**Kick-off: battery-free toy car that turns into a robot**

Our customer is a toy brand that sells online. It wants a small toy sports car that a child pushes off across the floor. When the nose hits a wall, the car jumps up into a standing robot with its arms out. Flat batteries and parts broken in the post cause most returns in this range, so there are to be no batteries.

Volume is 300,000 a year. The shop price is €12.99, which leaves us €2.50 a piece, packed.

What it has to do:
- Travel as a car in a carton of 160 x 75 x 50 mm inside, without springing open on the way.
- Weigh no more than 100 g.
- Run on for at least 1.5 m on a smooth floor after a push to 1 m/s.
- Open by itself against a wall from 0.5 m/s, and end on its feet at up to 1 m/s.
- Stand at least 105 mm tall as a robot, and still roll when pushed.
- Fold back into a car by hand with no more than 10 N. If a child pulls it open or forces an arm, it should give way and not break.

It is for ages four and up and is tested to EN 71-1. The raised body must take the test torque of 0.34 N m, pushed back from upright. A hand pressing down on the tail with 30 N must do no harm.

We have our own moulding, pad printing, spraying and hand assembly. Regular suppliers cover die casting, pressings, turned and headed parts, springs, rubber, textiles, electronics, fasteners and cartons.

Please come back with a layout, the materials and processes, and a verdict on each target above.

**Design reasoning**

**What the push and the wall give us**

The child's push has to pay for the run and the folding hand for the jump, so I need two stores of energy. The robot must be more than twice as tall as the carton is high. That calls for long moving links, not a body that merely tilts.

Mass decides the body material. Die-cast zinc is common on toy cars, but it is about six times as dense as ABS. Turning 10 g of ABS panels into zinc would add some 50 g to a car estimated at 75 g. The body is therefore ABS with walls of about 1.3 mm.

**Lifting the nose without turning it over**

The simple layout is one hinge, with the front half tipping up. Within a 160 mm carton it could reach 105 mm. But it stands the nose on end and leaves nowhere to hide a head.

I use a parallelogram instead. The trunk below and the roof above are two links, each 69 mm between pivots. They turn through 90 degrees and carry the nose up by 80.5 mm while it stays level. The nose becomes the chest and the roof stands up as the back. The head, cemented under the roof's tip, hangs inside the nose while it is a car. The robot is 122 mm tall.

**The spring that makes it jump**

One torsion spring of 0.8 mm wire with 18 turns sits on the roof's pivot. Its rate is 206,000 x 0.8⁴ / (64 x 3.4 x 18.1) = 21 N mm/rad. Wound 52 degrees when upright and 142 when folded, it gives 19 and 53 N mm.

I estimate 22 g at the link ends and 16 g in the links. Folded, that asks (22 + 8) g x 9.81 x 68 mm = 20 N mm, plus what the arm springs take. The bending stress when folded is about 1,280 MPa, high but usual for thin spring wire.

Upright, a crosspiece between the trunk's legs meets a fin on the foot, and the remaining 19 N mm holds it there.

**A nose that lets go**

Folded, a loop on a sliding acetal bar snaps under a barb on the toe. They overlap by 1.0 mm and the bar can move 2.3 mm. The bar's other end pushes the bumper 3.7 mm ahead of the splitter, so a wall drives the bumper and bar back and frees the loop.

The path of the blow matters. If the splitter took it first, the force would enter at the waist, 12.5 mm below the hip, and press the linkage shut. So the bar bottoms on two bosses of the trunk while the splitter is still over 1 mm from the wall. The force then enters only 4.8 mm below the hip, and the chest's own forward momentum works against it.

Barb and loop meet on 45 degree faces. A child who pulls the nose up slides the bar back instead of breaking the post.

**Doors that become arms**

A door on one hinge would swing its front wheel out at an angle. Two links a side, 30 mm long and 11 mm apart, keep the door parallel to the car and move it out by 19 mm.

Small springs swing the doors shut against stops, so play can't leave them ajar. As the trunk rises, a crank on it pushes a slider back 5.8 mm, and the slider's pins turn the front links open through 60 degrees. The crank is the hook of a spring preloaded to 12 N mm, while the arms ask about 4. If an arm is forced shut, the hook lifts off its rest.

The links are the same above and below. One moulding turned over serves both sides, which saves two tools.

**Running on after the push**

A pull-back motor needs a mainspring and a way to disengage it. A flywheel takes any forward push and needs only gears. Four steel discs of 17 x 1.2 mm weigh 8.5 g together. Two stages of 32 and 9 teeth give 12.6:1, so at 1 m/s the flywheel turns at about 10,500 rpm and holds ½ x 3.1e-7 x 1,099² = 0.19 J. The moving car itself holds 0.04 J. With one stage the flywheel would hold a thirteenth as much, less than the car.

The cost aim decides the rest. The discs are stamped, not turned. The acetal gears are pressed on straight steel shafts, which run in plain moulded bearings. There is no slip clutch, so the tyres must skid when a child shoves too hard.

**Standing, rolling and falling back**

The tyres are 23 mm TPE. A roller sits under the toe, 46 mm ahead of the rear axle and 1.2 mm off the floor, so the car stands on its four tyres. The robot leans 1.5 degrees forward onto the roller. Two fins under the tail, also 1.2 mm up, catch it when it rears 3 degrees past level.

**How the pieces are made**

At 300,000 a year every plastic piece is injection moulded. Body, links, brackets and hubs are ABS. Gears, roller, push bar and arm slider are acetal, because they slide or mesh. Pins and shafts are cold-heading steel. The model has them plain, 0.03 mm tight in the plastic; the knurls that keep them from slipping have still to be drawn. We buy the 2 mm tapping screws, the two washers and the wheel screws. There are no cables.

**Putting it together**

Wheels, gear case, trunk and arms are built apart. The waist is pinned before the arms go on. The arms are set on the upturned bonnet's posts, where their springs park them against the stops, and the chest frame is screwed over them. The shell's claws slide onto the roof pin. Finally roller, drive and body drop into the chassis, and six screws from below close it. Undoing those six reopens the toy for rework on the line.

**Check against the brief**

- **Carton:** met. The car is 140 x 63 x 42 mm with its bumper out.
- **Not opening in the post:** to be tested. The insert must hold the body and keep clear of the bumper. A drop test must also show that nothing breaks.
- **Mass:** to be tested. My estimate is 75 g.
- **No batteries:** met.
- **Run of 1.5 m:** to be tested. The stored 0.19 + 0.04 J allows an average drag of 0.15 N.
- **Opening from 0.5 m/s:** to be tested. My estimate is 0.45 m/s, which is little margin.
- **Ending on its feet up to 1 m/s:** missed. I expect about three crashes in four to end upright, and harder ones mostly on its back. Before release the tail and its two fins must reach further behind the rear axle, until crashes at up to 1 m/s end on its feet. The model still has the shorter tail and fins. The carton has 20 mm to spare in length, but the insert and a free gap ahead of the bumper need part of that.
- **Height:** met, 122 mm.
- **Rolling as a robot:** to be tested. It runs on the rear tyres and the roller, but the flywheel resists a start like 2 x 0.19 / 1² = 0.38 kg. How high a push may come before it tips the robot must be worked out.
- **Folding force:** met. The spring asks 53 / 68 = 0.8 N at the waist and the latch about 1 N more.
- **Giving way:** to be tested. I estimate that 4 to 10 N on the nose opens the latch. A door pulled outward simply leaves the crank. The arm links and mirrors are the weak spot, at an estimated 0.6 of yield under 5 to 8 N. Thicker ones would look clumsy, but if these break when forced, they must be thickened before release.
- **EN 71-1, with its 0.34 N m:** to be tested. The torque puts about 21 N on the fin, 16 mm above the hip, and bends it to about 15 MPa. The crosspiece and pins need the physical test. The standard's other clauses, such as edges and points, are still to be checked.
- **30 N on the tail:** missed at the wing, to be tested elsewhere. Ribs in the shell bear on the axle beside each wheel. There 15 N x 8.7 mm gives 165 MPa in the 2 mm steel, about half the yield of drawn C10C, but the shell above has to be pressed. On the wing's middle, 30 N x 49 mm / 8 = 184 N mm gives over 200 MPa in its 1.1 mm blade, about five times what ABS bears. The wing must be thickened and propped in the middle; the model has neither.
- **€2.50:** not costed. Stamped discs, plain bearings, shared links and no clutch serve it. Pieces, hand work and packing must be priced before tooling.
- **300,000 a year:** the processes suit it; the hand work on the linkage needs a nest and a timed trial run.

design.py (build123d, millimetres) builds the pieces and their assembly, and ends with product, the parts list, where each made piece names the folder of its shop programs. Its other words: bodies: what moves as one, the first standing still; joins: how the copies of a body hold; joints: a tree, each at 0 in the pose drawn; stops: copies that meet at the end of a range; loops: pins that close a linkage; couples: gears, screws, belts and cables; followers: pushed along until they touch; rolls: how it runs on the floor; springs: their two ends; order: each copy with the way it comes from, and how far; show: about six seconds of the product at work; along: threaded on before the wire is fixed; yearly: how many are made in a year; spec: the ratings, loads, sizes and flows of such a product; drives: what moves each axis. Part 1 of 3:

FILE: design.py
"""Toy sports car with a flywheel drive, which jumps up into a robot when its nose is hit."""
import math
from functools import cache

from build123d import *


# Body pieces are drawn about the floor point under the rear axle: x to the robot's left, y to the rear.
# An outline is a list of corners; a list within it holds the control points of a curve between its neighbours.
# A "plan" is (x, y) and a "side" is (y, z); a pair of numbers is a span. Only the left half is listed.

# ---- Mouldings and fastenings
WALL, DRAFT, DEEP_DRAFT, PLAY, GLUE_GAP, LEAD_IN = 1.3, 1.0, 0.6, 0.2, 0.1, 0.3
SCREW_D, PILOT_D, SCREW_HOLE_D, BOSS_D = 2.0, 1.6, 2.2, 4.0
SCREW_HEAD_D, SCREW_HEAD_H, SCREW_SEAT_D = 3.8, 1.7, 4.2
LONG_SCREW, SHORT_SCREW = 6, 5
WASHER_D, WASHER_T = 5.0, 0.3  # ISO 7089 M2
PIN_D, PIN_BORE, PIN_SEAT = 2.0, 2.2, 1.97
PIN_LENGTH, PIN_HEAD_D, PIN_HEAD_H, EYE_R = 6.5, 3.4, 0.6, 2.2
PIN_CHAMFER, ROD_CHAMFER, HEAD_ROUNDING = 0.3, 0.2, 0.6
CROSS = [(0.3, 0.3), (0.3, 1.2), (-0.3, 1.2), (-0.3, 0.3), (-1.2, 0.3), (-1.2, -0.3),
         (-0.3, -0.3), (-0.3, -1.2), (0.3, -1.2), (0.3, -0.3), (1.2, -0.3), (1.2, 0.3)]

# ---- Lifting parallelogram: trunk and roof carry the chest; all (y, z)
HIP, ROOF_PIVOT, LIFT = (-30.5, 16.5), (-10, 34.5), (-12.5, 68)
WAIST = (HIP[0] + LIFT[0], HIP[1] + LIFT[1])
NECK = (ROOF_PIVOT[0] + LIFT[0], ROOF_PIVOT[1] + LIFT[1])
FOLD = 90
HIP_BOSS_X, HIP_EYE_X = (10.6, 14.6), (15.7, 18)
WAIST_INNER_X, WAIST_OUTER_X = (7.2, 10.3), (10.6, 13.5)
NECK_INNER_X, NECK_OUTER_X = (3.4, 7.4), (7.7, 10.7)
# the headed pins bottom in blind seats, so that their heads stay clear of the moving eyes
HIP_HEAD_X, NECK_HEAD_X = HIP_EYE_X[1] + PLAY, NECK_OUTER_X[1] + PLAY
WAIST_PIN_LENGTH, ROOF_PIN_LENGTH = 2 * WAIST_OUTER_X[1], 31

# ---- Arm parallelograms: two links a side carry each door; all (x, y)
FRONT_SHOULDER, REAR_SHOULDER = (9.6, -40.5), (9.6, -29.5)
LINK_LENGTH, LINK_OPEN, LINK_SWING = 30, 9, 60
REACH = (LINK_LENGTH * math.cos(math.radians(LINK_OPEN)), LINK_LENGTH * math.sin(math.radians(LINK_OPEN)))
WRISTS = [(x + REACH[0], y + REACH[1]) for x, y in (FRONT_SHOULDER, REAR_SHOULDER)]
LINK_Z, LINK_H, LINK_W, LINK_BEND_R = 97.9, 3.8, 3.0, 3
LINK_FLANK, LINK_RIB_H = 0.25, 1.4
FRONT_LINK_PATH = [(0, 0), (11.4, 0), (15, 4.2), (18.6, 3.6), (24, 6.6), REACH]
REAR_LINK_PATH = [(0, 0), (7, 7.4), (15, 9.4), REACH]
STUD_D, STUD_H, WRIST_R = 2.0, 1.4, 2.2
FRONT_POST_D, LINK_EYE_WALL = 2.4, 1.1
# A spring swings each front link shut, until the door's wheel house meets the bonnet and the rear link its stop on the frame.
SPRING_LUG_ANGLE, SPRING_LUG_HOOK, SPRING_LUG_LENGTH, SPRING_LUG_W = 60, 4.3, 6.4, 1.5
SHUT_SHIFT = LINK_LENGTH * math.cos(math.radians(LINK_OPEN + LINK_SWING)) - REACH[0]
DOOR_STOP_Y, DOOR_STOP_Z, DOOR_REST_Y, DOOR_REST_W = (-31, -28.4), 103, (-29.6, -26.6), 2.2
LINK_STOP_R, LINK_STOP_T, OPEN_STOP_X, OPEN_STOP_LENGTH = (7, 8.8), 1.4, (16, 17.3), 3.2

# ---- Arm slider: its pins run in the tails of the front links. A crank on the rising trunk pushes its prongs back, which opens the arms.
# The crank is the hook of a preloaded spring, and gives way if an arm is forced. It only pushes, so no play can keep the doors from their stops.
TAIL_ARM, TAIL_PIN_D, TAIL_WALL, GUSSET = 5, 2.0, 1.2, (2.2, 10.5)  # the gusset's half width and length
SLIDER_TRAVEL = 2 * TAIL_ARM * math.tan(math.radians(LINK_SWING / 2))
TAIL_PIN = (FRONT_SHOULDER[0] - TAIL_ARM, FRONT_SHOULDER[1] + SLIDER_TRAVEL / 2)
CRANK_ANGLE, CRANK_REST_X, CRANK_REST_Y = 45, 3.3, (-40.8, -39)
CRANK_R = SLIDER_TRAVEL / 2 / math.cos(math.radians(CRANK_ANGLE))
CRANK = (WAIST[0] + CRANK_R * math.cos(math.radians(CRANK_ANGLE)), WAIST[1] + CRANK_R * math.sin(math.radians(CRANK_ANGLE)))
PRONG_X, PRONG_Z, PRONG_W, YOKE_W = (3.8, 5.3), 86.6, 3, 4.4
RUNNER_X, RUNNER_Y, RUNNER_Z = 7.3, (-42.2, -25), (93.2, 94.4)
RAIL_X, RAIL_Y, RAIL_Z = (6.4, 8.8), (-48.4, -31.8), 91.7

# ---- Wheels
TYRE_D, TYRE_W, TYRE_BORE, TYRE_SHOULDER_R = 23, 8.5, 14.2, 1.3
TREADS, TREAD_W, TREAD_DEPTH = 30, 0.6, 0.4
RIM_D, RIM_LIP, BARREL_D, HUB_BOSS_D, HUB_BOSS = 16, 1.0, 14.8, 4.0, (2.2, 7.0)
SPOKE_PAIRS, SPOKE_BACK, WINDOW_R, STUD_CIRCLE_R = 5, 5.6, (3.2, 4.3, 6.3), 2
AXLE, TRACK_X = (0, TYRE_D / 2), 23
FRONT_WHEEL, FRONT_WHEEL_X = (-51.2, 92), 42
FLANGE_D, FLANGE_T, DOME_D, DOME_H = 5, 0.5, 3.4, 1.2  # head of the wheel screw
# The roller clears the floor while the car is on its four wheels; the robot leans forward onto it by a degree and a half.
ROLLER_Y, ROLLER_D, ROLLER_W, ROLLER_SPAN = -46, 8, 3.2, 8.4
ROLLER_LIFT = 1.2
ROLLER = (ROLLER_Y, ROLLER_D / 2 + ROLLER_LIFT)

# ---- Flywheel drive, 12.6 : 1; its x runs from the joint of the case
MODULE, WHEEL_TEETH, PINION_TEETH, SHIFT, BACKLASH = 0.5, 32, 9, 0.4, 0.1
WHEEL_TIP_R, PINION_TIP_R, ROOT_FLARE, GEAR_RECESS_D = 8.28, 2.9, 0.14, 12
CENTRES, GEARBOX_X = MODULE * (WHEEL_TEETH + PINION_TEETH) / 2, -0.9
IDLER, FLYWHEEL = (AXLE[0] - 0.6 * CENTRES, AXLE[1] + 0.8 * CENTRES), (AXLE[0] - 1.2 * CENTRES, AXLE[1])
AXLE_LENGTH = 2 * (TRACK_X + HUB_BOSS[1])  # it bottoms in both hubs
SHAFT_D, SHAFT_SEAT, SHAFT_LENGTH, GEAR_PLAY = 1.5, 1.47, 17, 0.1
DISC_D, DISC_T, DISC_BORE, DISCS, DISC_X = 17, 1.2, 1.49, 4, -6.2
FAST_MESH_X, SLOW_MESH_X, GEAR_END_X = (-0.6, 1.1), (1.8, 6.5), 6.7
CASE_R, CASE_X, CASE_WALL, CASE_BOSS_X, SHAFT_BOSS_X = 10, 8.1, 1.1, 10.5, 9.5
CASE_PEGS, CASE_SCREW, CASE_EAR_R, CASE_EAR_X = [(-22, 7.8), (10, 7.8)], (-19.1, 23), 2.0, 3

# ---- Chassis
FLOOR_Z, DECK_Z, TOE_Z = 4.4, 5.8, 2.4
TOE_PLAN = [(9.4, -55.2), (14.9, -51.2), (15.4, -39)]
CHASSIS_PLAN = [(15, -41.5), (26, -41.5), (27.6, -40), (27.6, -13), (22.7, -13), (22.7, 14)]
TAIL_PLAN = [(29.4, 13.2), (29.6, 21.6), (27, 23), (0, 23)]
TAIL_SWEEP = [(14.6, 0), (14.8, 8.4), (23.5, 13.6)]
TAIL_TOP_Z, TAIL_KNEE_Z, TAIL_TOP_Y = 24.3, 19.6, 19.6
SHELL_SCREWS, SHELL_SEAT_Z = [(18, -18.5), (15, 6)], 24
FOOT_SCREW, FOOT_SEAT_Z, TOWER_D = (6, -29.5), 15, 6.6
WHEEL_WALL_X, WHEEL_WALL_Y, AXLE_SLOT_W, CASE_WINDOW_R = (21.3, 22.7), 9, 2.6, 8.5
CRADLE_X, CRADLE_W, FOLD_STOP_Z = (13.2, 15.8), 6.4, 24
HEEL_X, HEEL_T, HEEL_Z = 9, 1.0, 1.2
HEEL = [(13.8, FLOOR_Z), (19, HEEL_Z), (22.5, HEEL_Z), (22.7, 13.4), (22, 19.4), (19.2, 23.4), (14.2, 23.4)]
TOE_NOTCH_X, TOE_NOTCH_H = (5.6, 7), 0.5

# ---- Foot and latch
FOOT_REAR_Y, FOOT_BEVEL_X = -24.4, (13.8, 15.6)
FOOT_SIDE = [(-56, 8.6), (-38.9, 11.3), (-33.7, 24.3), (-20, 24.3)]
FOOT_PANEL = [(-8, 19.4), (8, 19.4), (8, 23.2), (-8, 23.2)]
STEP_X, STEP_Y, STEP_H = (3.2, 13.7), (-33.6, -26), 1.4
SLOT_X, SLOT_END_Y, POST_Y, POST_Z, BARB = 2.0, -38.4, (-55.2, -52.8), (8, 17.4), 1.2
FIN_X, FIN_REAR_Y, FIN_TOP_Z = 2.0, (-28.5, -31.6), 33
PIPING_W, PIPING_H = 0.8, 0.45
PIPING = [[(13.4, 11.4), (13.4, 21), (12.6, 22.2), (11.3, 22.6), (10, 22.2), (9.2, 21), (9.2, 13.8), (8.1, 11.4)],
          [(13.4, 17.8), (4, 17.8), (4, 16.6), (5.2, 14.8), (5.4, 11.4)], [(13.4, 14), (9.2, 14)]]

# ---- Rear shell and wing
CABIN_X = (24.2, 22.6, 19.5)  # at the sill, the top of the side and the shoulder
# y, crown z, shoulder z, top of the side z
CABIN_ROWS = [(-38, 30, 26, 23), (-28.5, 36, 31.3, 27.6), (-19, 38.7, 34, 29), (-9.5, 39.4, 35, 30.4),
              (0, 37.6, 34, 30.6), (9.5, 34, 31.8, 29.8), (19, 31.2, 30, 28.4)]
HAUNCH_X, VALLEY_X = 17, (23.4, 25.6)
# y, valley z, ridge z, side x, walls of plumb depth
HAUNCH_ROWS = [(-29.6, 8.6, 10, 29.6, 1), (-23.6, 13, 20.6, 30.3, 1.9), (-17.6, 21.4, 27.3, 30.9, 1.5),
               (-11.6, 26.6, 30.1, 31.3, 1.2), (-5.6, 29.2, 31.8, 31.4, 1.1), (0.4, 30, 32.7, 31.4, 1.05),
               (6.4, 29.8, 32.4, 31.2, 1.05), (12.4, 29, 31.4, 30.5, 1.05), (18.4, 27.4, 29.4, 28.6, 1.05)]
SPINE_ROWS = [(-2, 8.6, 37.6), (8, 8, 36), (17.8, 7, 33)]  # y, half width, top z
ENGINE_COVER, ENGINE_COVER_H = [(0, 5.6), (14.6, 5.6), (18.5, 1.4), (21, -7.2), (21.6, -16.4), (0, -16.4)], 0.45
FAN, FAN_D, HAUNCH_VENT = (15, 12.2), 8.4, [(25.6, -3.4), (27.8, -2.6), (27.8, 3.4), (25.2, 4.6)]
# z, and the plan at that height
INTAKE = [(28.2, [(17.6, -25.6), (22.3, -24.6), (22.4, -8), (16.6, -9)]), (32, [(17.8, -23), (22.1, -20.4), (22, -12), (16.8, -11)]),
          (35.4, [(17.9, -19.4), (19.4, -19), (19.4, -15.6), (17, -14.6)])]
SILL_TIP = [(DECK_Z, [(23.6, -35.4), (25.6, -35.4), (29, -37), (29.5, -28.4), (23.6, -28.4)]),
            (7.8, [(23.5, -34.9), (25.6, -34.9), (28.8, -35.6), (29.3, -28.4), (23.5, -28.4)]),
            (9.4, [(23.4, -33.6), (25.4, -33), (26.4, -32.8), (28, -28.4), (23.4, -28.4)])]
DOOR_POST = [(8.6, [(23.4, -34.2), (24.7, -34.2), (24.7, -27.3), (23.4, -27.3)]), (27, [(22.2, -29.6), (23.3, -29.6), (23.3, -27.6), (22.2, -27.6)])]
SHELL_FRONT = [(-37, DECK_Z), (-30.2, 26.6), (-25.4, 34.6), (-24, 42)]
SHELL_NOTCH = [(18, -45), (17, -25.4), (14.2, -19.5)]
ARCH = [(-12.9, 0), (-12.6, 20.3), (-0.2, 25.6), (9.8, 21.3), (11.6, 17.6), (12.9, 17.6), (13.3, 24.4), (30, 24.4), (30, 0)]
CASE_RIB_X, KEEPER_X, KEEPER_SCALE = (-5, -3.8), 18.6, 1.7
CLAW_X, CLAW_Y, CLAW_Z, EYE_RELIEF_Y = (8.9, 10.3), (-12, -7.4), 32, (-14.6, -8)
WING_X, WING_SEAT_Z, WING_PLATE_T, PLINTH_Y, WING_PEGS_Y = 25.4, 31.6, 2.2, (8.2, 17.2), (10.6, 15.4)
WING_PLATE = [(8, WING_SEAT_Z), (17.4, WING_SEAT_Z), (18.2, 34.2), (20.8, 35), (22.4, 38.8), (14, 39.6)]
WING_ROWS = [(0, 18.6, 23, 40.5), (12, 17.8, 23, 40.4), (WING_X + 0.2, 14.8, 21.6, 38.6)]  # x, leading y, trailing y, z
WING_FIN_X, WING_FIN_Y, WING_FIN_Z = 0.7, (19.6, 22.6), (39.7, 42.2)

# ---- Trunk
TRUNK_TOP_Z, CROTCH_Z, LEG_RIM_Y = WAIST[1] - 2.6, 45, HIP[0]
# z, middle y, breast (x, y), corner (x, y), rim (x, y)
TORSO_ROWS = [(CROTCH_Z, -38.4, (10, -36.6), (15.4, -35), (17.2, -31.8)), (54, -40.6, (10, -38), (15.8, -35.2), (17.4, -31.8)),
              (62, -41.4, (10, -39), (15.2, -36.8), (17.2, -31.8)), (68.4, -41.8, (10.5, -40.4), (15.6, -38.6), (17.4, -34.5)),
              (70, -41.9, (11, -41), (19.2, -39), (20.9, -34.5)), (76.5, -42.2, (11, -41.6), (19.8, -39.4), (21, -34.5)),
              (TRUNK_TOP_Z, -42, (11, -41.2), (19.4, -38.8), (21, -34.5))]
LEG_X = (10.2, 15.6, 16.9)  # at the shin, the corner and the rim
# z, inner x, front y, rim y
LEG_ROWS = [(28, 6.4, -33.7, LEG_RIM_Y), (38, 5.8, -36.2, LEG_RIM_Y), (46.6, 5.2, -37.1, -31.8)]
# z, front y, outer x
BOOT_ROWS = [(13.4, -32.8, 21), (16.4, -34.4, 21), (28, -36.3, 21), (32, -34.8, 19.6)]
BOOT_HOLLOW = (19.8, -32.4, 28.6)  # how far it reaches in x, y and z
CROSSPIECE_X, CROSSPIECE_Y, CROSSPIECE_Z, FIN_NOTCH_Z = (5.8, 7.3), (-34.6, -33.3), (28.6, 34.8), 31.6
FLANGE_Z, BOOT_RIB_H = (33.4, 34.6), 2
BOOT_RIB = [(15.8, 22), (17.8, 22), (17.8, 31), (16.6, 32.6), (16.6, 37.6), (15.5, 37.6), (15.5, 28.6), (15.8, 28.2)]  # (x, z)
# Armour: outline (x, z), then a point (x, y, z) of its face and how that falls back across and upward
ARMOUR = [([(11, 28.8), (14.8, 28.8), (15.3, 37.2), (10.3, 37.2)], (10.3, -36.9, 37.2), 0.13, -0.27),
          ([(10.4, 38.3), (15.3, 38.3), (15.3, 40.6), (10.4, 40.6)], (10.3, -37.2, 38.3), 0.13, -0.1),
          ([(10.7, 41.6), (15.2, 41.6), (15.2, 45.6), (10.3, 45.6)], (10.3, -38, 45.6), 0.18, -0.13),
          ([(12, 46.6), (15.4, 50.8), (6.8, 50.8)], (9, -38.5, 50.6), 0.42, -0.1),
          ([(12, 48), (13.9, 50.3), (9.3, 50.3)], (9, -39, 50.6), 0.42, -0.1),
          ([(7.4, 51.6), (15, 51.6), (15.8, 54.5), (5.6, 54.5)], (5.6, -40.6, 54.5), 0.42, -0.2),
          ([(8.1, 55.8), (9.3, 55.8), (9.3, 60), (8.1, 60)], (8.7, -40, 58), 0.2, -0.12),
          *[([(x, 77), (x + 0.6, 77), (x + 0.6, 81.2), (x, 81.2)], (14.5, -42.6, 77), 0.42, 0.14) for x in (14.3, 16.2, 18.9)],
          ([(14, 61.4), (14.9, 61.4), (14.9, 66.4), (14, 66.4)], (14, -38.3, 62), 0.42, -0.27)]
STERNUM = ([(0, 71), (5.2, 66.9), (5.6, 72.4), (3.8, 75.6), (0, 72.8)], (0, -42.8, 72), 0.04, -0.02)
THIGH_BANDS, THIGH_BAND_H = [(38.3, 40.6), (41.6, 44.6)], 0.35
FLANK_GILLS_Z, FLANK_GILL_X, FLANK_GILL_FACE = (53.6, 55, 56.4), (16, 17.5), ((16, -35.6, 55), 2.0, 0)
BREASTPLATES = [([(9, 64.8), (14.4, 66.8), (13.8, 71), (6.4, 71)], (6.4, -45, 71), 0.32, -0.32),
                ([(6.6, 71.2), (13.6, 71.2), (11.6, 74), (7.6, 74)], (6.4, -44.9, 71), 0.32, 0.08),
                ([(15.6, 70.2), (19.3, 70.9), (19.6, 75.8), (14.2, 75.8)], (14.2, -43.4, 75.8), 0.5, -0.22),
                ([(4.3, 77), (12.8, 76.8), (13.2, 80), (12.2, 81.1), (4.3, 81.1)], (4.3, -45, 77), 0.28, 0.1)]
BELLY = [([(0, 45.6), (3.4, 45.6), (5.4, 51.2), (3.3, 53.4), (0, 53.4)], (0, -42.8, 53.4), 0.08, -0.38),
         ([(0, 55.8), (4.5, 55.6), (4.7, 57), (0, 59.4)], (0, -44.3, 59.4), 0.55, -0.2),
         ([(0, 60.9), (4.9, 58.4), (4.9, 62.2), (0, 65)], (0, -44.6, 61), 0.55, -0.05),
         ([(0, 66.4), (4.9, 63.6), (4.9, 66), (0, 70.2)], (0, -44.6, 66.4), 0.45, 0.08)]
GILLS_Z, GILL_PITCH, GILL_H, GILLS_X, GILL_ENDS_X = 56, 1.4, 0.5, 5.9, (7.2, 7.2, 7.2, 7.2, 13.4, 13.4)
GILL_FACE = ((5.6, -40.2, GILLS_Z), 0.27, -0.13)
WAIST_DOMES = [(12, -36.3, 57, 2.4), (15.1, -35.2, 58.6, 1.6)]  # x, y, z, radius

# ---- Push bar and bumper
# Folding, the bar's tip pushes the bumper out ahead of the splitter. A wall drives both back, and the bar's loop leaves the barb.
# The bar bottoms before the splitter meets the wall, so the blow enters the trunk near the hip's height and throws the linkage open.
BAR_Y, BAR_X, BAR_TRAVEL, BAR_TIP_Z = (-36.3, -34.3), 3.2, 2.3, WAIST[1] + 3.6
BAR_BOSS_Y, BAR_MIDDLE_Y = BAR_Y[1] + PLAY, sum(BAR_Y) / 2
# The barb and the loop meet on faces of 45 degrees: if the car is prised open, the bar slides back and lets go.
LATCH_GAP, LOOP_BEVEL = 0.1, 0.4  # the loop passes the barb by this gap before the fold stop meets
BARB_Z = HIP[1] + BAR_Y[1] - HIP[0] - LOOP_BEVEL - PLAY + LATCH_GAP
LOOP_Z, LOOP_X, LOOP_BAR, LOOP_LEAD_IN, BAR_NECK_Z = (38.6, 44.4), 3.9, 1.4, 0.6, 67
BAR_RIB_W, BAR_RIB_H, BAR_RIB_Z = 1.2, 1.5, (50, 58)  # full height to the first z, run out at the second
BAR_SCREWS_Z = (52.6, 61.6)
BAR_WINDOW_Z, BAR_SEAT_Z, BAR_WINDOW_X, BAR_TONGUE = (67.5, 80), 72, 1.8, 4
BAR_SPRING_D, BAR_SPRING_WIRE, BAR_SPRING_FREE, BAR_SPRING_COILS = 3.0, 0.3, 13, 9
BUMPER_X, BUMPER_Z, BUMPER_WALL = 9.3, (89.5, 94.2), 1.2
BUMPER_TRAVEL, BUMPER_TAIL_X, BUMPER_TAIL_Y, BUMPER_LEAD_IN = 5.9, 3.5, -40.9, 0.6
BUMPER_PLAN = [(0, -56), (BUMPER_X, -54), (BUMPER_X, RAIL_Y[0]), (BUMPER_TAIL_X, RAIL_Y[0]),
               (BUMPER_TAIL_X, BUMPER_TAIL_Y - 2 * BUMPER_LEAD_IN), (BUMPER_TAIL_X - BUMPER_LEAD_IN, BUMPER_TAIL_Y), (0, BUMPER_TAIL_Y)]
BUMPER_MOUTH = [(0, -58), (7.6, -56.4), (7.4, -53.2), (0, -54.9)]
# the tail's walls run on to the bumper's face, between its pocket and two cells, and carry the blow
BUMPER_POCKET = [(0, -53.4), (2.4, -53), (2.4, -42.1), (0, -42.1)]
BUMPER_CELL = [(BUMPER_TAIL_X, -52.8), (8.1, -51.9), (8.1, -49.6), (BUMPER_TAIL_X, -49.6)]
NOSE_SCREW, CRANK_ROOM_Y = (0, -51), -46.6

# ---- Chest
SPLITTER_Z, SHELF_Z = (88, 89.3), (94.5, 95.8)
SPLITTER_TOP = [(-60, SPLITTER_Z[1] - 0.15), (-40, SPLITTER_Z[1] + 0.05)]
SPLITTER_PLAN = [(0, -58), (10.5, -56), (21, -51.6), (25.4, -46.4), (26.1, -42.4), (21.2, -41.8)]  # corners eased for the tyres
KERB_PLAN, KERB_H = [(15.6, -53.5), (20.8, -51.3), (22.4, -49.3), (19.25, -49.3), (19.25, -44.6), (15, -47.6)], 0.55  # filled behind
BUTTRESS, LIP_RIB = [(10.6, 89), (12.4, 89), (10.6, 92)], [(5.2, -55.7), (6, -55.45), (6, -54.4), (5.2, -54.65)]
GRILLE_PLAN, GRILLE_POST_Y, GRILLE_POST_W = [(9.6, -52), (19, -45.4)], (-55.4, -53), 1.2
MESH_START, MESH_PITCH, MESH_COUNT, MESH_CELL = (13, 90.4), (0.8, 1.0), (7, 4), (1.1, 1.4)  # all (x, z)
LIP_PLAN = [(0, -57), [(4, -56.6), (13, -53.6)], (19, -46.8)]
LIP_UNDERSIDE = [(-60, SHELF_Z[0] + 0.14), (-46, SHELF_Z[0])]
BEAD_PLAN = [(0, -55.4), [(4, -55), (13, -52)], (19, -45.4), (19, -43.9), [(12.6, -50.5), (3.8, -53.8)], (0, -54.2)]
SHELF_X, SHELF_REAR_Y, SHELF_RAMP, BRACE_W = 6.3, -20.4, (1.2, 0.6), 2.2
SHELF_EDGE = [(15.5, -41), (15.5, -26), (12, SHELF_REAR_Y)]
SHELF_PLAN = [(19, -43.8), *SHELF_EDGE, (4, SHELF_REAR_Y), (4, -24.2), (6.5, -24.2), (SHELF_X, -48.6), (3, -50.6), (1.6, -53.4), (0, -53.4)]
BONNET_Y, BONNET_WALL = (-56, -22), 1.4
# x, then the heights that steer the bonnet's curve from front to rear
BONNET_ROWS = [(0, 96.8, 104.3, 108.2, 108.4), (6, 96, 103.2, 107.5, 108.2), (13, 94.3, 102.5, 107.3, 108), (20, 91.5, 101.2, 107, 108)]
BONNET_PLAN = [(0, -55.4), [(3, -55.2), (13, -52)], (19.8, -44.6), (19.8, -25.6), [(14.6, -30)], (8.2, -32.8), (6.9, -41.3), (0, -42)]
# height and plan of the raised spine, front panel and cowl
BONNET_SPINE = (0.45, [(0, -57), (5.3, -57), (6.3, -44.6), (6.5, -41), (0, -41)])
BONNET_PANELS = [(0.25, [(6.6, -57), (18.6, -57), (18.4, -38), [(13, -42.4)], (7.2, -45)]), (0.5, [(6, -40.9), (17.6, -35.8), (19.6, -23), (6, -23)])]
BONNET_VENT = [(13.4, -40.9), (16.2, -38.9), (16.6, -37), (13.6, -38.4)]
PILLAR_ROWS = [(19.3, -48, -25.8, 2.6), (21.2, -47.4, -24, 1.6), (24.3, -44.9, -21, 1.1)]  # x, foot y, rear y, wall
PILLAR_Z, LAMP = (102.2, 107.2, 108.6), [(21.5, 95), (23.3, 95), (23.2, 104.2), (20.6, 102.6)]
DASH_Z, DASH_PLAN = (104.6, 105.9), [(7.5, -32.6), (14, -30.6), (19.3, -26.2), (19, -20.2), (7.5, -20.2)]
SCUTTLE_Z, SCUTTLE_PLAN = 106.5, [(8.4, -33.8), (14, -31.2), (19.5, -27), (19.5, -25.7), (13.8, -29.6), (8.4, -32.2)]

# ---- Roof and head
# z, half width, edge y, crown y
ROOF_ROWS = [(40, 20.2, -8.8, -3.2), (56, 21.2, -11, -2.2), (72, 22.2, -12.6, -2.4), (88, 23.2, -13.8, -5.6),
             (100, 23.6, -15.4, -10.6), (111, 23.6, -19, -15.8), (122.5, 23.6, -24, -20.6)]
ROOF_OUTLINE = [(0, 41.3), (10.2, 41.3), (10.3, 45.5), (13.2, 45.5), (13.3, 41.3), (17.6, 41.3), (17.8, 45), (26, 45.6),
                (26, 97.6), [(19, 107.6)], (8, 112.4), (6.3, 121.1), (0, 121.6)]
WINDSCREEN = [(0, 78), (16.4, 76.6), (20.4, 96), [(15.6, 104)], (8.6, 107), (0, 107.4)]
GOOSENECK_X, GOOSENECK_R = (10.5, 13), (10.6, 14)
ARM_ABOVE, ARM_BELOW, ARM_TAPER = 1.3, 2.1, 0.01  # the gooseneck's arm about its pivot
GOOSENECK_EYE_R = 2
# z, half width, face y
HEAD_ROWS = [(107, 3.7, -26.6), (110.5, 4.2, -27.4), (114, 4.3, -27.5), (117, 4.4, -28), (119.2, 3.3, -27), (120.2, 1.8, -24.4)]
HEAD_BACK, HEAD_NECK_Z = [(-19.2, 113), (-21.9, 121)], 101.6
# chin, mask, brow and crest; each row is z, half width, y at the keel, y at the corners
FACE = [[(107, 1.4, -27.6, -27), (110, 2, -28.6, -27.6)], [(109.8, 2.5, -28.9, -27.4), (114, 3.2, -29.3, -27.4)],
        [(115.4, 3.6, -29.6, -27), (116.6, 3.7, -29.9, -27.2), (118.4, 3, -28.2, -26.4)],
        [(116.2, 0.8, -30.3, -30), (118.6, 1.4, -29.6, -29.3), (120, 1.2, -27.2, -27)]]
HELMET_RIB, HELMET_RIB_X = [(-20, 117), (-27.6, 116.8), (-27.9, 118), [(-27.6, 119.6), (-26.4, 120.2)], (-20, 120.4)], (1.8, 2.5)
# outline (x, z), and how far forward it reaches
EYE = ([(0.7, 114.3), (2.9, 114.4), (3.1, 115.1), (0.7, 114.9)], -26.4)
HORN = ([(3.4, 113.9), (5.3, 114.3), (5.5, 117.4), (4.3, 120.6), (3.2, 120.6), (2.2, 118.6)], -24)
THROAT = ([(0, HEAD_NECK_Z), (2.3, HEAD_NECK_Z), (3, 107.6), (0, 107.6)], -26.2)
EAR, EAR_STEPS = (-23, 111), [(2.3, 4.7), (1.3, 5.2)]  # radius and x of each step
HEAD_PEGS_Z, HEAD_PEG_D, HEAD_SOCKET_Y = (110.4, 115.4), 3.6, -25.6

# ---- Door and bracket
DOOR_BOTTOM_Z, FENDER_X, SILL = 85.3, 43.5, (49.7, 88.3)
# y, inner edge x, shoulder x, top z, waist x, sill z
DOOR_ROWS = [(-42, FENDER_X, 47, 106.9, 47.6, 89.4), (-24, 43.2, 46.8, 105.4, 47.4, 90),
             (-6, 42.7, 46.1, 105.2, 47, 91.4), (12, 42.3, 44.8, 106.6, 46.4, 92)]
DOOR_EDGE = [(-75, 89.7), (-62, 89.9), (-58.4, 85.8), (-38, 85.6), (-30, DOOR_BOTTOM_Z), (-5.4, DOOR_BOTTOM_Z),
             (-4.2, 88.6), (-2.6, 91.2), (9.6, 105), (10.6, 108)]
# x, front y, top z, rear y
FENDER_ROWS = [(FENDER_X, -68.4, 107.5, -31), (45.8, -66, 107.3, -31.5), (48.4, -61, 106.6, -32.6), (50.6, -55, 105, -35)]
WELL_R, HOUSE_WALL, HOUSE_X, HOUSE_EDGE_R = 12.2, 1.0, 40.3, 0.8
BEARING_X, BEARING_D = (FRONT_WHEEL_X + 0.15, FRONT_WHEEL_X + SPOKE_BACK - 0.15), 7.6
EJECTOR_PADS, TAIL_EJECTOR_PAD, EJECTOR_D, EJECTOR_H = [(-57.4, 91.4), (-53, 99.6), (-44.4, 90.6)], (1.6, 101.6), 3.6, 0.12
MIRROR, MIRROR_FOOT_W, MIRROR_FOOT_Z = (46.6, -25), 3.4, (104.4, 105.8)
# z, and how far the mirror reaches inward, outward and along the car
MIRROR_ROWS = [(104.2, 1.35, 0.3, 1.3), (108, 1.35, 0.7, 1.3), (108.5, 1.4, 2.3, 2.1), (110.1, 1.4, 2.3, 2.1), (110.6, 1.2, 1.7, 1.7)]
BRACKET_X, BRACKET_Y, BRACKET_Z, WINDOW_Y = (37, HOUSE_X), (-45, -20.8), (94.4, 102.8), -40
BRACKET_SCREW, BRACKET_EAR_D, BRACKET_BOSS_X, BRACKET_BEVEL = (-17, 98.4), 6, 46.2, 1.4
TONGUE_Z, TONGUE_Y, TONGUE_T = (97, 101.6), -48.2, 1.2

# ---- Torsion springs; preloads in degrees
LIFT_WIRE, LIFT_COIL_R, LIFT_PITCH, LIFT_TURNS, LIFT_PRELOAD = 0.8, 1.7, 0.9, 18, 52
LIFT_COIL_X, LIFT_LEG, LIFT_LEG_DIP, LIFT_HOOK_R, LIFT_HOOK = -8.15, 9, 12, 7.5, 4.6
CRANK_WIRE, CRANK_COIL_R, CRANK_PITCH, CRANK_TURNS, CRANK_PRELOAD = 0.6, 1.5, 0.68, 11, 60
CRANK_COIL_X, CRANK_LEG, CRANK_HOOK = -1.4, 5, 12
ARM_WIRE, ARM_COIL_R, ARM_PITCH, ARM_TURNS, ARM_PRELOAD = 0.4, 2.45, 0.55, 5, 105
ARM_COIL_Z, ARM_LEG, ARM_HOOK, ARM_ANCHOR_D = 103.9, 7, 4.8, 1.6
ARM_ANCHOR = (REAR_SHOULDER[0] + ARM_LEG - 1.2, REAR_SHOULDER[1] + ARM_COIL_R + (ARM_WIRE + ARM_ANCHOR_D) / 2)

SIDES, FAR = (1, -1), 150
CUT, KEEP = Mode.SUBTRACT, Mode.INTERSECT
STANDING, HANGING = (Align.CENTER, Align.CENTER, Align.MIN), (Align.CENTER, Align.CENTER, Align.MAX)


# ---- Drawing aids
def each(points, change):
    return [each(p, change) if isinstance(p, list) else change(*p) for p in points]


def both(half):
    """An outline from its left half."""
    other = [p[::-1] if isinstance(p, list) else p for p in half[::-1] if isinstance(p, list) or p[0]]
    return half + each(other, lambda x, *rest: (-x, *rest))


def box(u0, u1, v0, v1):
    return [(u0, v0), (u1, v0), (u1, v1), (u0, v1)]


def span(middle, width):
    return middle - width / 2, middle + width / 2


def polar(radius, angle, about=(0, 0)):
    return about[0] + radius * math.cos(math.radians(angle)), about[1] + radius * math.sin(math.radians(angle))


def on(axis, at, points):
    """An outline laid across an axis: (y, z) across x, (x, z) across y, (x, y) across z."""
    return each(points, lambda u, v: {"x": (at, u, v), "y": (u, at, v), "z": (u, v, at)}[axis])


def inset(points, by):
    """The outline with every side moved inward."""
    flat = [q for p in points for q in (p if isinstance(p, list) else [p])]
    sides = [Vector(*b) - Vector(*a) for a, b in zip(flat, flat[1:] + flat[:1])]
    way = math.copysign(1, sum(Vector(*a).cross(s).Z for a, s in zip(flat, sides)))
    normals = [Vector(-s.Y, s.X).normalized() * way for s in sides]
    moved = iter(Vector(*p) + (a + b) * (by / (1 + a.dot(b))) for p, a, b in zip(flat, normals[-1:] + normals, normals))
    return each(points, lambda *_: tuple(next(moved))[:2])


def sketch(points):
    """A flat outline in space, of lines and curves."""
    edges, run = [], [points[0]]
    for p in points[1:] + points[:1]:
        run += p if isinstance(p, list) else [p]
        if not isinstance(p, list):
            edges.append(Edge.make_line(*run) if len(run) == 2 else Edge.make_bezier(*run))
            run = [p]
    return Face(Wire(edges))


def lofted(*sections, ruled=True):
    with BuildPart() as feature:
        loft([sketch(s) for s in sections], ruled=ruled)
    return feature.solid()


def pad(axis, points, start, end, draft=DRAFT):
    """An extrusion along an axis, which narrows by its draft toward its end."""
    length = abs(end - start)
    if draft:
        return lofted(on(axis, start, points), on(axis, end, inset(points, length * math.tan(math.radians(draft)))))
    with BuildPart() as feature:
        extrude(sketch(on(axis, start, points)), amount=length, dir=on(axis, (end - start) / length, [(0, 0)])[0])
    return feature.solid()


def peg(axis, centre, d, start, end, draft=DRAFT):
    """A round boss or hole, d across at its start."""
    length = abs(end - start)
    with BuildPart(Plane(on(axis, start, [centre])[0], z_dir=on(axis, end - start, [(0, 0)])[0])) as feature:
        if draft:
            Cone(d / 2, d / 2 - length * math.tan(math.radians(draft)), length, align=STANDING)
        else:
            Cylinder(d / 2, length, align=STANDING)
    return feature.solid()


def bore(axis, centre, d, mouth, end):
    """A straight hole with a lead-in at its mouth."""
    inward = math.copysign(LEAD_IN, end - mouth)
    return peg(axis, centre, d, mouth, end, 0) + peg(axis, centre, d + 2 * LEAD_IN, mouth, mouth + 2 * inward, 45)


def post(centre, d, tip, root):
    """A post that hangs from above, d across at its chamfered tip."""
    return peg("z", centre, d, tip + LEAD_IN, root, -0.5) + peg("z", centre, d, tip + LEAD_IN, tip, 45)


def turned(points, angle, about=(0, 0)):
    """An outline that is given along and across a direction."""
    return each(points, lambda along, aside: polar(aside, angle + 90, polar(along, angle, about)))


def stacked(rows):
    """A loft through plans at their heights."""
    return lofted(*(on("z", z, plan) for z, plan in rows))


def quarter(start, corner, end):
    """The control points of a quarter ellipse that rounds a corner."""
    return [tuple(a + 0.55 * (c - a) for a, c in zip(p, corner)) for p in (start, end)]


def pair(*solids):
    """Features of the left side, and their twins on the right."""
    left = [s for shape in solids for s in shape.solids()]
    return [*left, *(s.mirror(Plane.YZ) for s in left)]


def stroke(path, width):
    """The outline of a band along a path."""
    ways = [(Vector(*b) - Vector(*a)).normalized() for a, b in zip(path, path[1:])]
    normals = [Vector(-w.Y, w.X) for w in ways]
    out = [(a + b) * (width / 2 / (1 + a.dot(b))) for a, b in zip(normals[:1] + normals, normals + normals[-1:])]
    return [(x + o.X, y + o.Y) for (x, y), o in zip(path, out)] + [(x - o.X, y - o.Y) for (x, y), o in zip(path, out)][::-1]


# ---- Base
def tail_body(wall=0.0):
    """The rear bumper, a ridge that is hollow from below."""
    plan = inset(both(TAIL_PLAN), wall)
    knee = inset(plan, 0.3)
    top = [(x, y - (TAIL_PLAN[-1][1] - TAIL_TOP_Y - 0.4) * (y > 18)) for x, y in inset(plan, 0.4)]
    return lofted(on("z", FLOOR_Z - wall, plan), on("z", TAIL_KNEE_Z - wall / 3, knee), on("z", TAIL_TOP_Z - wall, top))


def towers():
    """Where each screw tower stands, and how high."""
    return [((s * x, y), z) for (x, y), z in [*((p, SHELL_SEAT_Z) for p in SHELL_SCREWS), (FOOT_SCREW, FOOT_SEAT_Z)] for s in SIDES]


def case_outline(wall=0.0):
    """The gear case seen from the side: round each of its three shafts."""
    centres, r, points = [AXLE, IDLER, FLYWHEEL], CASE_R - wall, []
    ways = [math.degrees(math.atan2(b[1] - a[1], b[0] - a[0])) - 90 for a, b in zip(centres, centres[1:] + centres[:1])]
    for centre, a, b in zip(centres, ways[-1:] + ways, ways):
        start, end = polar(r, a, centre), polar(r, b, centre)
        handle = r * 4 / 3 * math.tan(math.radians((b - a) % 360 / 4))
        points += [start, [polar(handle, a + 90, start), polar(handle, b - 90, end)], end]
    return points


def make_chassis():
    toe, (y, z) = both(TOE_PLAN), ROOF_PIVOT
    stub, cradle = ROLLER_SPAN / 2 + PLAY, PIN_BORE / 2
    with BuildPart() as chassis:
        # floor, toe and rear bumper
        add(pad("z", both(CHASSIS_PLAN), DECK_Z, FLOOR_Z, 3))
        add(pad("z", toe, DECK_Z, TOE_Z, 2))
        add(pad("z", inset(toe, WALL), DECK_Z, TOE_Z + 1.1, 2), mode=CUT)
        add(tail_body())
        add([tail_body(WALL), pad("x", [*TAIL_SWEEP, (TAIL_SWEEP[-1][0], 0)], -FAR, FAR, 0)], mode=CUT)
        add(pair(pad("z", box(*TOE_NOTCH_X, *span(TOE_PLAN[0][1], 1.6)), TOE_Z - 0.1, TOE_Z + TOE_NOTCH_H, 5)), mode=CUT)
        # diffuser fins: the heels that catch the robot as it rears after its jump
        add(pair(lofted(*(each(HEEL, lambda v, w: (HEEL_X + way * (HEEL_T / 2 + (w - HEEL_Z) * 0.01), v, w)) for way in SIDES))))
        # cradles and window of the roller
        add(pair(pad("z", box(SLOT_X, stub + 1, *span(ROLLER_Y, 4.8)), TOE_Z + 0.5, ROLLER[1] + PIN_BORE / 2)))
        add(pad("z", box(-SLOT_X, SLOT_X, *span(ROLLER_Y, ROLLER_D + 1)), DECK_Z + 2, TOE_Z - 1), mode=CUT)
        add(pad("z", box(-stub, stub, *span(ROLLER_Y, PIN_BORE)), ROLLER[1], DECK_Z + 2, -DRAFT), mode=CUT)
        add(peg("x", ROLLER, PIN_BORE, -stub, stub, 0), mode=CUT)
        # window for the gear case, and wheel walls that locate the axle
        window = box(*span(GEARBOX_X, 2 * CASE_X + PLAY), FLYWHEEL[0] - CASE_WINDOW_R, AXLE[0] + CASE_WINDOW_R)
        add(pad("z", window, FLOOR_Z - 0.1, DECK_Z + 0.1, -DRAFT), mode=CUT)
        add(pair(pad("z", box(*WHEEL_WALL_X, -WHEEL_WALL_Y, WHEEL_WALL_Y), DECK_Z, AXLE[1] + 2.5, DEEP_DRAFT)))
        add(pad("z", box(-TRACK_X, TRACK_X, *span(AXLE[0], AXLE_SLOT_W)), AXLE[1] - AXLE_SLOT_W / 2, AXLE[1] + 4, -DRAFT), mode=CUT)
        # cradles for the roof pin, each with a lead-in and the stop of the folded gooseneck
        add(pair(pad("z", box(*CRADLE_X, *span(y, CRADLE_W)), DECK_Z, z + 1.2, DEEP_DRAFT)))
        add(pair(stacked((height, box(GOOSENECK_X[0] + draft, CRADLE_X[0] + 0.7, y + ARM_BELOW - (z - height) * ARM_TAPER, y + 3.8 - draft))
                         for height, draft in ((DECK_Z, 0), (FOLD_STOP_Z, 0.3)))))
        add([peg("x", ROOF_PIVOT, 2 * cradle, -FAR, FAR, 0), pad("z", box(-FAR, FAR, y - cradle, y + cradle), z, z + 2, -DRAFT)], mode=CUT)
        add(pad("z", box(-TRACK_X, TRACK_X, y - cradle, y + cradle), z + 0.4, z + 2, -40), mode=CUT)
        # screw towers
        for centre, top in towers():
            add(peg("z", centre, TOWER_D, top, DECK_Z, -DEEP_DRAFT))
            add(peg("z", centre, SCREW_SEAT_D, top - WALL, FLOOR_Z - 0.1, -DEEP_DRAFT), mode=CUT)
            add(peg("z", centre, SCREW_HOLE_D, top - 2, top + 1, 0), mode=CUT)
    return chassis.part


def foot_body(wall=0.0):
    """A plate that rises into a slope, with bevelled sides."""
    plan = inset(both([*TOE_PLAN, (TOE_PLAN[-1][0], FOOT_REAR_Y)]), wall)
    side = inset([*FOOT_SIDE, (FOOT_SIDE[-1][0], 0), (FOOT_SIDE[0][0], 0)], wall)
    edge = [(y + dy, z - dz) for (y, z), (dy, dz) in zip(side, [(0, 1.3), (0.5, 1.5), (0.9, 0.6), (0, 0.6), (0, 0), (0, 0)])]
    inner, outer = FOOT_BEVEL_X
    across = lofted(on("x", -outer, edge), on("x", -inner, side), on("x", inner, side), on("x", outer, edge))
    return (pad("z", plan, DECK_Z - wall, FOOT_SIDE[-1][1] + 3, 0.8) & across).solid()


def on_slope(points, height):
    """A raised figure on the foot's slope."""
    (y0, z0), (y1, z1) = FOOT_SIDE[1:3]
    lean = (y1 - y0) / (z1 - z0)
    face = sketch([(x, y0 + (z - z0) * lean - height, z) for x, z in points])
    with BuildPart() as figure:
        extrude(face, amount=height + 0.3, dir=(0, 0.99, -0.14))
        extrude(face, amount=height / lean + 0.6, dir=(0, 0.03, -1))  # plumb lower sides
    return figure.solid()


def make_foot():
    (front, rear), (root, tip), top = POST_Y, POST_Z, FOOT_SIDE[-1][1]
    step, stop = box(*STEP_X, *STEP_Y), CROSSPIECE_Y[1]
    with BuildPart() as foot:
        add(foot_body())
        add(pair(stacked([(top - 0.6, step), (top + STEP_H, inset(step, 0.5))])))
        add(on_slope(FOOT_PANEL, 0.3))
        for line in PIPING:
            add(pair(on_slope(stroke(line, PIPING_W), PIPING_H)))
        # fin: the stop of the upright trunk
        add(stacked([(top - 1.2, box(-FIN_X, FIN_X, stop - 0.15, FIN_REAR_Y[0])), (FIN_TOP_Z, box(0.3 - FIN_X, FIN_X - 0.3, stop, FIN_REAR_Y[1]))]))
        add(foot_body(WALL), mode=CUT)
        # slot, and the latch post with its barb and lead-in
        slot = [(-SLOT_X, rear), (SLOT_X, rear), (SLOT_X, SLOT_END_Y), [(SLOT_X, SLOT_END_Y + 1), (-SLOT_X, SLOT_END_Y + 1)], (-SLOT_X, SLOT_END_Y)]
        add(pad("z", slot, tip, DECK_Z - 1, 0), mode=CUT)
        hook = [(front + 0.1, root), (front + 0.3, tip), (front + 1.5, tip), (rear + BARB, BARB_Z + BARB + 0.5), (rear + BARB, BARB_Z + BARB),
                (rear, BARB_Z), (rear, root)]
        add(pad("x", hook, 0.1 - SLOT_X, SLOT_X - 0.1, 0))
        # keepers over the roller's stubs, screw bosses and hip bosses
        add(pair(pad("z", box(SLOT_X + 0.4, SLOT_X + 0.4 + WALL, *span(ROLLER_Y, 3.6)), root + 1.2, ROLLER[1] + PIN_BORE / 2)))
        add(pair(peg("z", FOOT_SCREW, BOSS_D, FOOT_SEAT_Z, top - 0.5, -DEEP_DRAFT)))
        add(pair(peg("z", FOOT_SCREW, PILOT_D, FOOT_SEAT_Z, top - 1.2, 0.5)), mode=CUT)
        web = pad("z", box(*HIP_BOSS_X, *span(HIP[0], 2 * EYE_R)), HIP[1], top - 1, -DEEP_DRAFT) & pad("x", box(-FAR, FAR, 0, FAR), 0, HIP_BOSS_X[1], 0)
        add(pair(peg("x", HIP, 2 * EYE_R, *HIP_BOSS_X, 0), web))
        add(pair(bore("x", HIP, PIN_SEAT, TOE_PLAN[-1][0], HIP_HEAD_X - PIN_LENGTH)), mode=CUT)
    return foot.part


def make_roller():
    with BuildPart() as roller:
        Cylinder(ROLLER_D / 2, ROLLER_W)
        fillet(roller.edges().filter_by(GeomType.CIRCLE), ROLLER_W / 3)
        Cylinder(PIN_D / 2, ROLLER_SPAN)
    return roller.part


def sloped_off(body, rear):
    """Gives the rear end its draft."""
    return (body - pad("x", [(rear + 0.2, 20), (rear - 1, 37), (FAR, 37), (FAR, 20)], -FAR, FAR, 0)).solid()


def cabin_body(wall=0.0):
    """The engine deck and the sides between the haunches."""
    sections = []
    for y, crown, shoulder, side in CABIN_ROWS:
        drop = wall * (1.25 if y < SHELL_FRONT[2][0] else 1.07)
        half = [(CABIN_X[0] - wall, DECK_Z - 1 - wall), (CABIN_X[1] - wall, side - drop / 3), (CABIN_X[2] - wall * 0.7, shoulder - drop * 0.85),
                [(CABIN_X[2] - 3, crown - 1.4 - drop), (9, crown - drop)], (0, crown - drop)]
        sections.append(on("y", y - wall * (y > 0 or y == CABIN_ROWS[0][0]), both(half)))
    return sloped_off(lofted(*sections, ruled=False), CABIN_ROWS[-1][0] - wall)


def spine_body(wall=0.0):
    """The ridge down the rear deck."""
    rows = [(y + wall * (1, 0, -1)[k], half - wall, top - wall) for k, (y, half, top) in enumerate(SPINE_ROWS)]
    return lofted(*(on("y", y, both([(half + 1.6 - wall / 2, top - 3.4 - wall), (half, top - 0.3), (0, top)])) for y, half, top in rows))

def haunch_body(wall=0.0):
    """The left rear wing, with the scoop that runs down inside its ridge."""
    sections, foot = [], DECK_Z - 2 - wall
    for k, (y, valley, ridge, side, steep) in enumerate(HAUNCH_ROWS):
        low, high, peak = valley - wall * steep, ridge - wall * steep, side - 2.5 - wall * 0.1
        section = [(HAUNCH_X - wall, foot), (HAUNCH_X - wall, low), (VALLEY_X[0], low), [(VALLEY_X[1] + wall, low), (peak - 1.8 + wall * 0.8, high)],
                   (peak, high), [(side - 0.9 - wall, high), (side - 0.5 - wall, high - 0.6)],
                   (side - 0.35 - wall, high - min(5, (ridge - 4) / 3)), (side - wall, foot)]
        sections.append(on("y", y + wall * ((k == 0) * 1.6 - (k == len(HAUNCH_ROWS) - 1)), section))
    return sloped_off(lofted(*sections, ruled=False), HAUNCH_ROWS[-1][0] - wall)


def shell_openings():
    """The open front, the notch for the goosenecks, and the wheel arches with the seat on the bumper."""
    front = pad("x", [*SHELL_FRONT, (-FAR, SHELL_FRONT[-1][1]), (-FAR, DECK_Z)], -CABIN_X[0] - 0.4, CABIN_X[0] + 0.4, 0)
    return front, pad("z", both(SHELL_NOTCH), 15, 45, -DRAFT), pad("x", ARCH, -FAR, FAR, 0)


def claw_mouth(xs, front):
    """The slot of a claw, open toward the front."""
    (y, z), half = ROOF_PIVOT, PIN_BORE / 2
    rear, mouth = y + half * 4 / 3, CLAW_Y[0] + 2 * LEAD_IN
    return pad("x", [(front, z + half), (y, z + half), [(rear, z + half), (rear, z - half)], (y, z - half), (mouth, z - half),
                     (CLAW_Y[0] - 0.1, z - half - LEAD_IN), (front, z - half - LEAD_IN)], *xs, 0)


def make_rear_shell():
    with BuildPart() as shell:
        add(cabin_body())
        add(pair(haunch_body()))
        # raised engine cover, intakes, spine, and the plinths of the wing
        add(cabin_body(-ENGINE_COVER_H) & pad("z", both(ENGINE_COVER), 26, 42))
        add(pair(stacked(INTAKE)))
        add(spine_body())
        add(pair(pad("z", box(*span(WING_X, 3.6), *PLINTH_Y), WING_SEAT_Z - 4.4, WING_SEAT_Z, 4)))
        add([cabin_body(WALL), spine_body(WALL), *pair(haunch_body(WALL))], mode=CUT)
        # sunk fans and vents
        add(pair(pad("z", [polar(FAN_D / 2, 22.5 + 45 * k, FAN) for k in range(8)], 29, 38, -DRAFT) - cabin_body(0.35)), mode=CUT)
        add(pair(pad("z", HAUNCH_VENT, 28, 36, -DRAFT) - haunch_body(0.4)), mode=CUT)
        add(list(shell_openings()), mode=CUT)
        add(pair(stacked(SILL_TIP)))
        add(pair(stacked(DOOR_POST)))
        split(bisect_by=Plane.XY.offset(DECK_Z))
        # screw bosses, sockets of the wing and the rib that holds the gear case down
        for centre in SHELL_SCREWS:
            add(pair(peg("z", centre, BOSS_D, SHELL_SEAT_Z, 38, -DEEP_DRAFT) & cabin_body(WALL * 0.7)))
            add(pair(peg("z", centre, PILOT_D, SHELL_SEAT_Z, SHELL_SEAT_Z + LONG_SCREW + 0.6, 0.5)), mode=CUT)
        add(pair(*(peg("z", (WING_X, y), PIN_D + GLUE_GAP, WING_SEAT_Z + 1, WING_SEAT_Z - 5.6, 0) for y in WING_PEGS_Y)), mode=CUT)
        add(pad("z", box(*CASE_RIB_X, IDLER[0] - 1, IDLER[0] + 3), IDLER[1] + CASE_R, 38.2, -DEEP_DRAFT))
        # keepers, which bear on the axle beside each wheel when a hand presses the car down
        keeper = each(CROSS, lambda x, y: (KEEPER_X + KEEPER_SCALE * x, AXLE[0] + KEEPER_SCALE * y))
        add(pair(pad("z", keeper, AXLE[1] + PIN_BORE / 2, 36, -DEEP_DRAFT) & cabin_body(WALL * 0.7)))
        # claws that hold the roof pin and shut the lift spring in between them, and room for the goosenecks' eyes
        eye_top = ROOF_PIVOT[1] + GOOSENECK_EYE_R + 1.5 * PLAY
        add(pair(pad("z", box(CLAW_X[1], GOOSENECK_X[1] + PLAY, *EYE_RELIEF_Y), eye_top, CLAW_Z, -DRAFT)), mode=CUT)
        add(pair(pad("z", box(*CLAW_X, *CLAW_Y), CLAW_Z, 38, -DEEP_DRAFT) & cabin_body(WALL * 0.7)))
        add(pair(claw_mouth(span(sum(CLAW_X) / 2, 2), CLAW_Y[0] - 1)), mode=CUT)
        # seat of the lift spring's fixed leg
        leg = spring_legs(*LIFT_SPRING)[0] @ 0.25
        seat = box(*span(LIFT_COIL_X, 3.2), ROOF_PIVOT[0] + leg.X, 0)
        add(pad("z", seat, ROOF_PIVOT[1] + leg.Y + LIFT_WIRE / 2, 38, 0) & cabin_body(WALL * 0.7))
    return shell.part


def wing_plate_x(z, face):
    """The end plates lean inward; face is 1 for the outer face and -1 for the inner."""
    return WING_X + face * WING_PLATE_T / 2 - (z - WING_SEAT_Z) * (0.06 if face > 0 else 0.015)


def make_wing():
    with BuildPart() as wing:
        add(lofted(*(on("x", x, [(lead, z - 1.5), [(lead, z - 0.5)], (lead + 1.2, z - 0.35), (trail - 0.1, z), (trail, z - 1.2)])
                     for x, lead, trail, z in both(WING_ROWS[::-1]))))
        add(pair(lofted(*([(wing_plate_x(z, face), y, z) for y, z in WING_PLATE] for face in SIDES))))
        add(pad("z", box(-WING_FIN_X, WING_FIN_X, *WING_FIN_Y), *WING_FIN_Z, 3))
        add(pair(*(peg("z", (WING_X, y), PIN_D, WING_SEAT_Z, WING_SEAT_Z - 3, 0) for y in WING_PEGS_Y)))
    return wing.part


# ---- Trunk
def leaning(z, points, lean):
    """A section at height z on its rim, which rises toward the front by lean degrees: the draft of an end wall."""
    return [(x, y, z + (LEG_RIM_Y - y) * math.tan(math.radians(lean))) for x, y in points]


def torso_body(wall=0.0):
    sections = []
    for k, (z, middle, (x1, y1), (x2, y2), (x3, y3)) in enumerate(TORSO_ROWS):
        end = (k == 0) - (k == len(TORSO_ROWS) - 1)
        past = (0.5 + wall) / (y3 - y2)
        half = [(0, middle + wall), (x1 - wall * 0.2, y1 + wall), (x2 - wall * 0.8, y2 + wall * 0.8), (x3 + (x3 - x2) * past - wall * 1.1, y3 + 0.5 + wall)]
        sections.append(leaning(z + wall * (end + (k in (3, 4))), both(half), end * DRAFT))
    return lofted(*sections)


def leg_body(wall=0.0):
    sections = []
    for k, (z, inner, front, rim) in enumerate(LEG_ROWS):
        back = rim + 0.7 + wall
        points = [(inner + wall, back), (inner + 0.1 + wall, front + 1.7 + wall * 0.5), (LEG_X[0] + wall * 0.2, front + wall),
                  (LEG_X[1] - wall * 0.7, front + 0.9 + wall * 0.9), (LEG_X[2] - wall * 0.8, back)]
        sections.append(leaning(z + wall * (1, 0, -1.6)[k], points, DRAFT * (1 - k)))
    return lofted(*sections)


def boot_body():
    inner = HIP_EYE_X[0]
    return lofted(*(leaning(z, [(inner, LEG_RIM_Y), (inner + 0.15, y), (x - 0.25, y), (x, LEG_RIM_Y)], lean)
                    for (z, y, x), lean in zip(BOOT_ROWS, (2, 0, 0, -2))))


def boot_hollows():
    """The boot is cored from behind, and open on its outer side for the head of the hip pin."""
    x, y, z = BOOT_HOLLOW
    return pad("y", box(HIP_EYE_X[1], x, HIP[1] + 1, z), LEG_RIM_Y + 0.1, y, 2), peg("x", HIP, PIN_HEAD_D + 2 * PLAY, HIP_EYE_X[1], x + 2.2, 0)


def bar_ways():  # notches in the end walls
    ways = (LOOP_X + PLAY, CROTCH_Z + 1), (WAIST_INNER_X[1] + PLAY, TRUNK_TOP_Z - 1)
    return [pad("y", box(-half, half, *span(z, 4)), BAR_Y[0], LEG_RIM_Y + 0.5, -DRAFT) for half, z in ways]


def prong_ways():  # room for the slider's prongs while a door is held open
    notch = box(PRONG_X[0] - 2 * PLAY, PRONG_X[1] + 2 * PLAY, TRUNK_TOP_Z - 5.2, TRUNK_TOP_Z + 1)
    return pair(pad("y", notch, WAIST[0] + PRONG_Z - WAIST[1] - PLAY, BAR_Y[1], -DRAFT))


def armour(points, at, across, upward, depth=2.6, bevel=0.2):
    """A raised plate with bevelled sides."""
    def laid(outline, back):
        return [(x, at[1] + (x - at[0]) * across + (z - at[2]) * upward + back, z) for x, z in outline]
    return lofted(laid(inset(points, -bevel * depth), depth), laid(points, 0))


def breast_pockets(wall):
    """The thick plates are cored from behind."""
    plates = BREASTPLATES[0], *BREASTPLATES[2:]
    return pair(*(armour(inset(points, wall), (x, y + wall, z), *falls, 3.6, 0.04) for points, (x, y, z), *falls in plates))


def dome(x, y, z, r):
    """A rounded stud with a flat crown, whose skirt runs back into the torso."""
    rim, crown = (x + r, y), (x + 0.3 * r, y - r)
    outline = [(x, y + 2.6), (x + r + 0.1, y + 2.6), rim, quarter(rim, (x + r, y - r), crown), crown, (x, y - r)]
    with BuildPart() as stud:
        revolve(sketch(on("z", z, outline)), Axis((x, y, z), (0, 1, 0)))
    return stud.solid()


def trunk_back():
    """All that lies behind the trunk's rim."""
    rim = [(row[4][1], row[0]) for row in (TORSO_ROWS[0], *TORSO_ROWS[2:4])]
    return pad("x", [(LEG_RIM_Y, 0), (LEG_RIM_Y, LEG_ROWS[1][0]), *rim, (rim[-1][0], FAR), (0, FAR), (0, 0)], -FAR, FAR, 0)
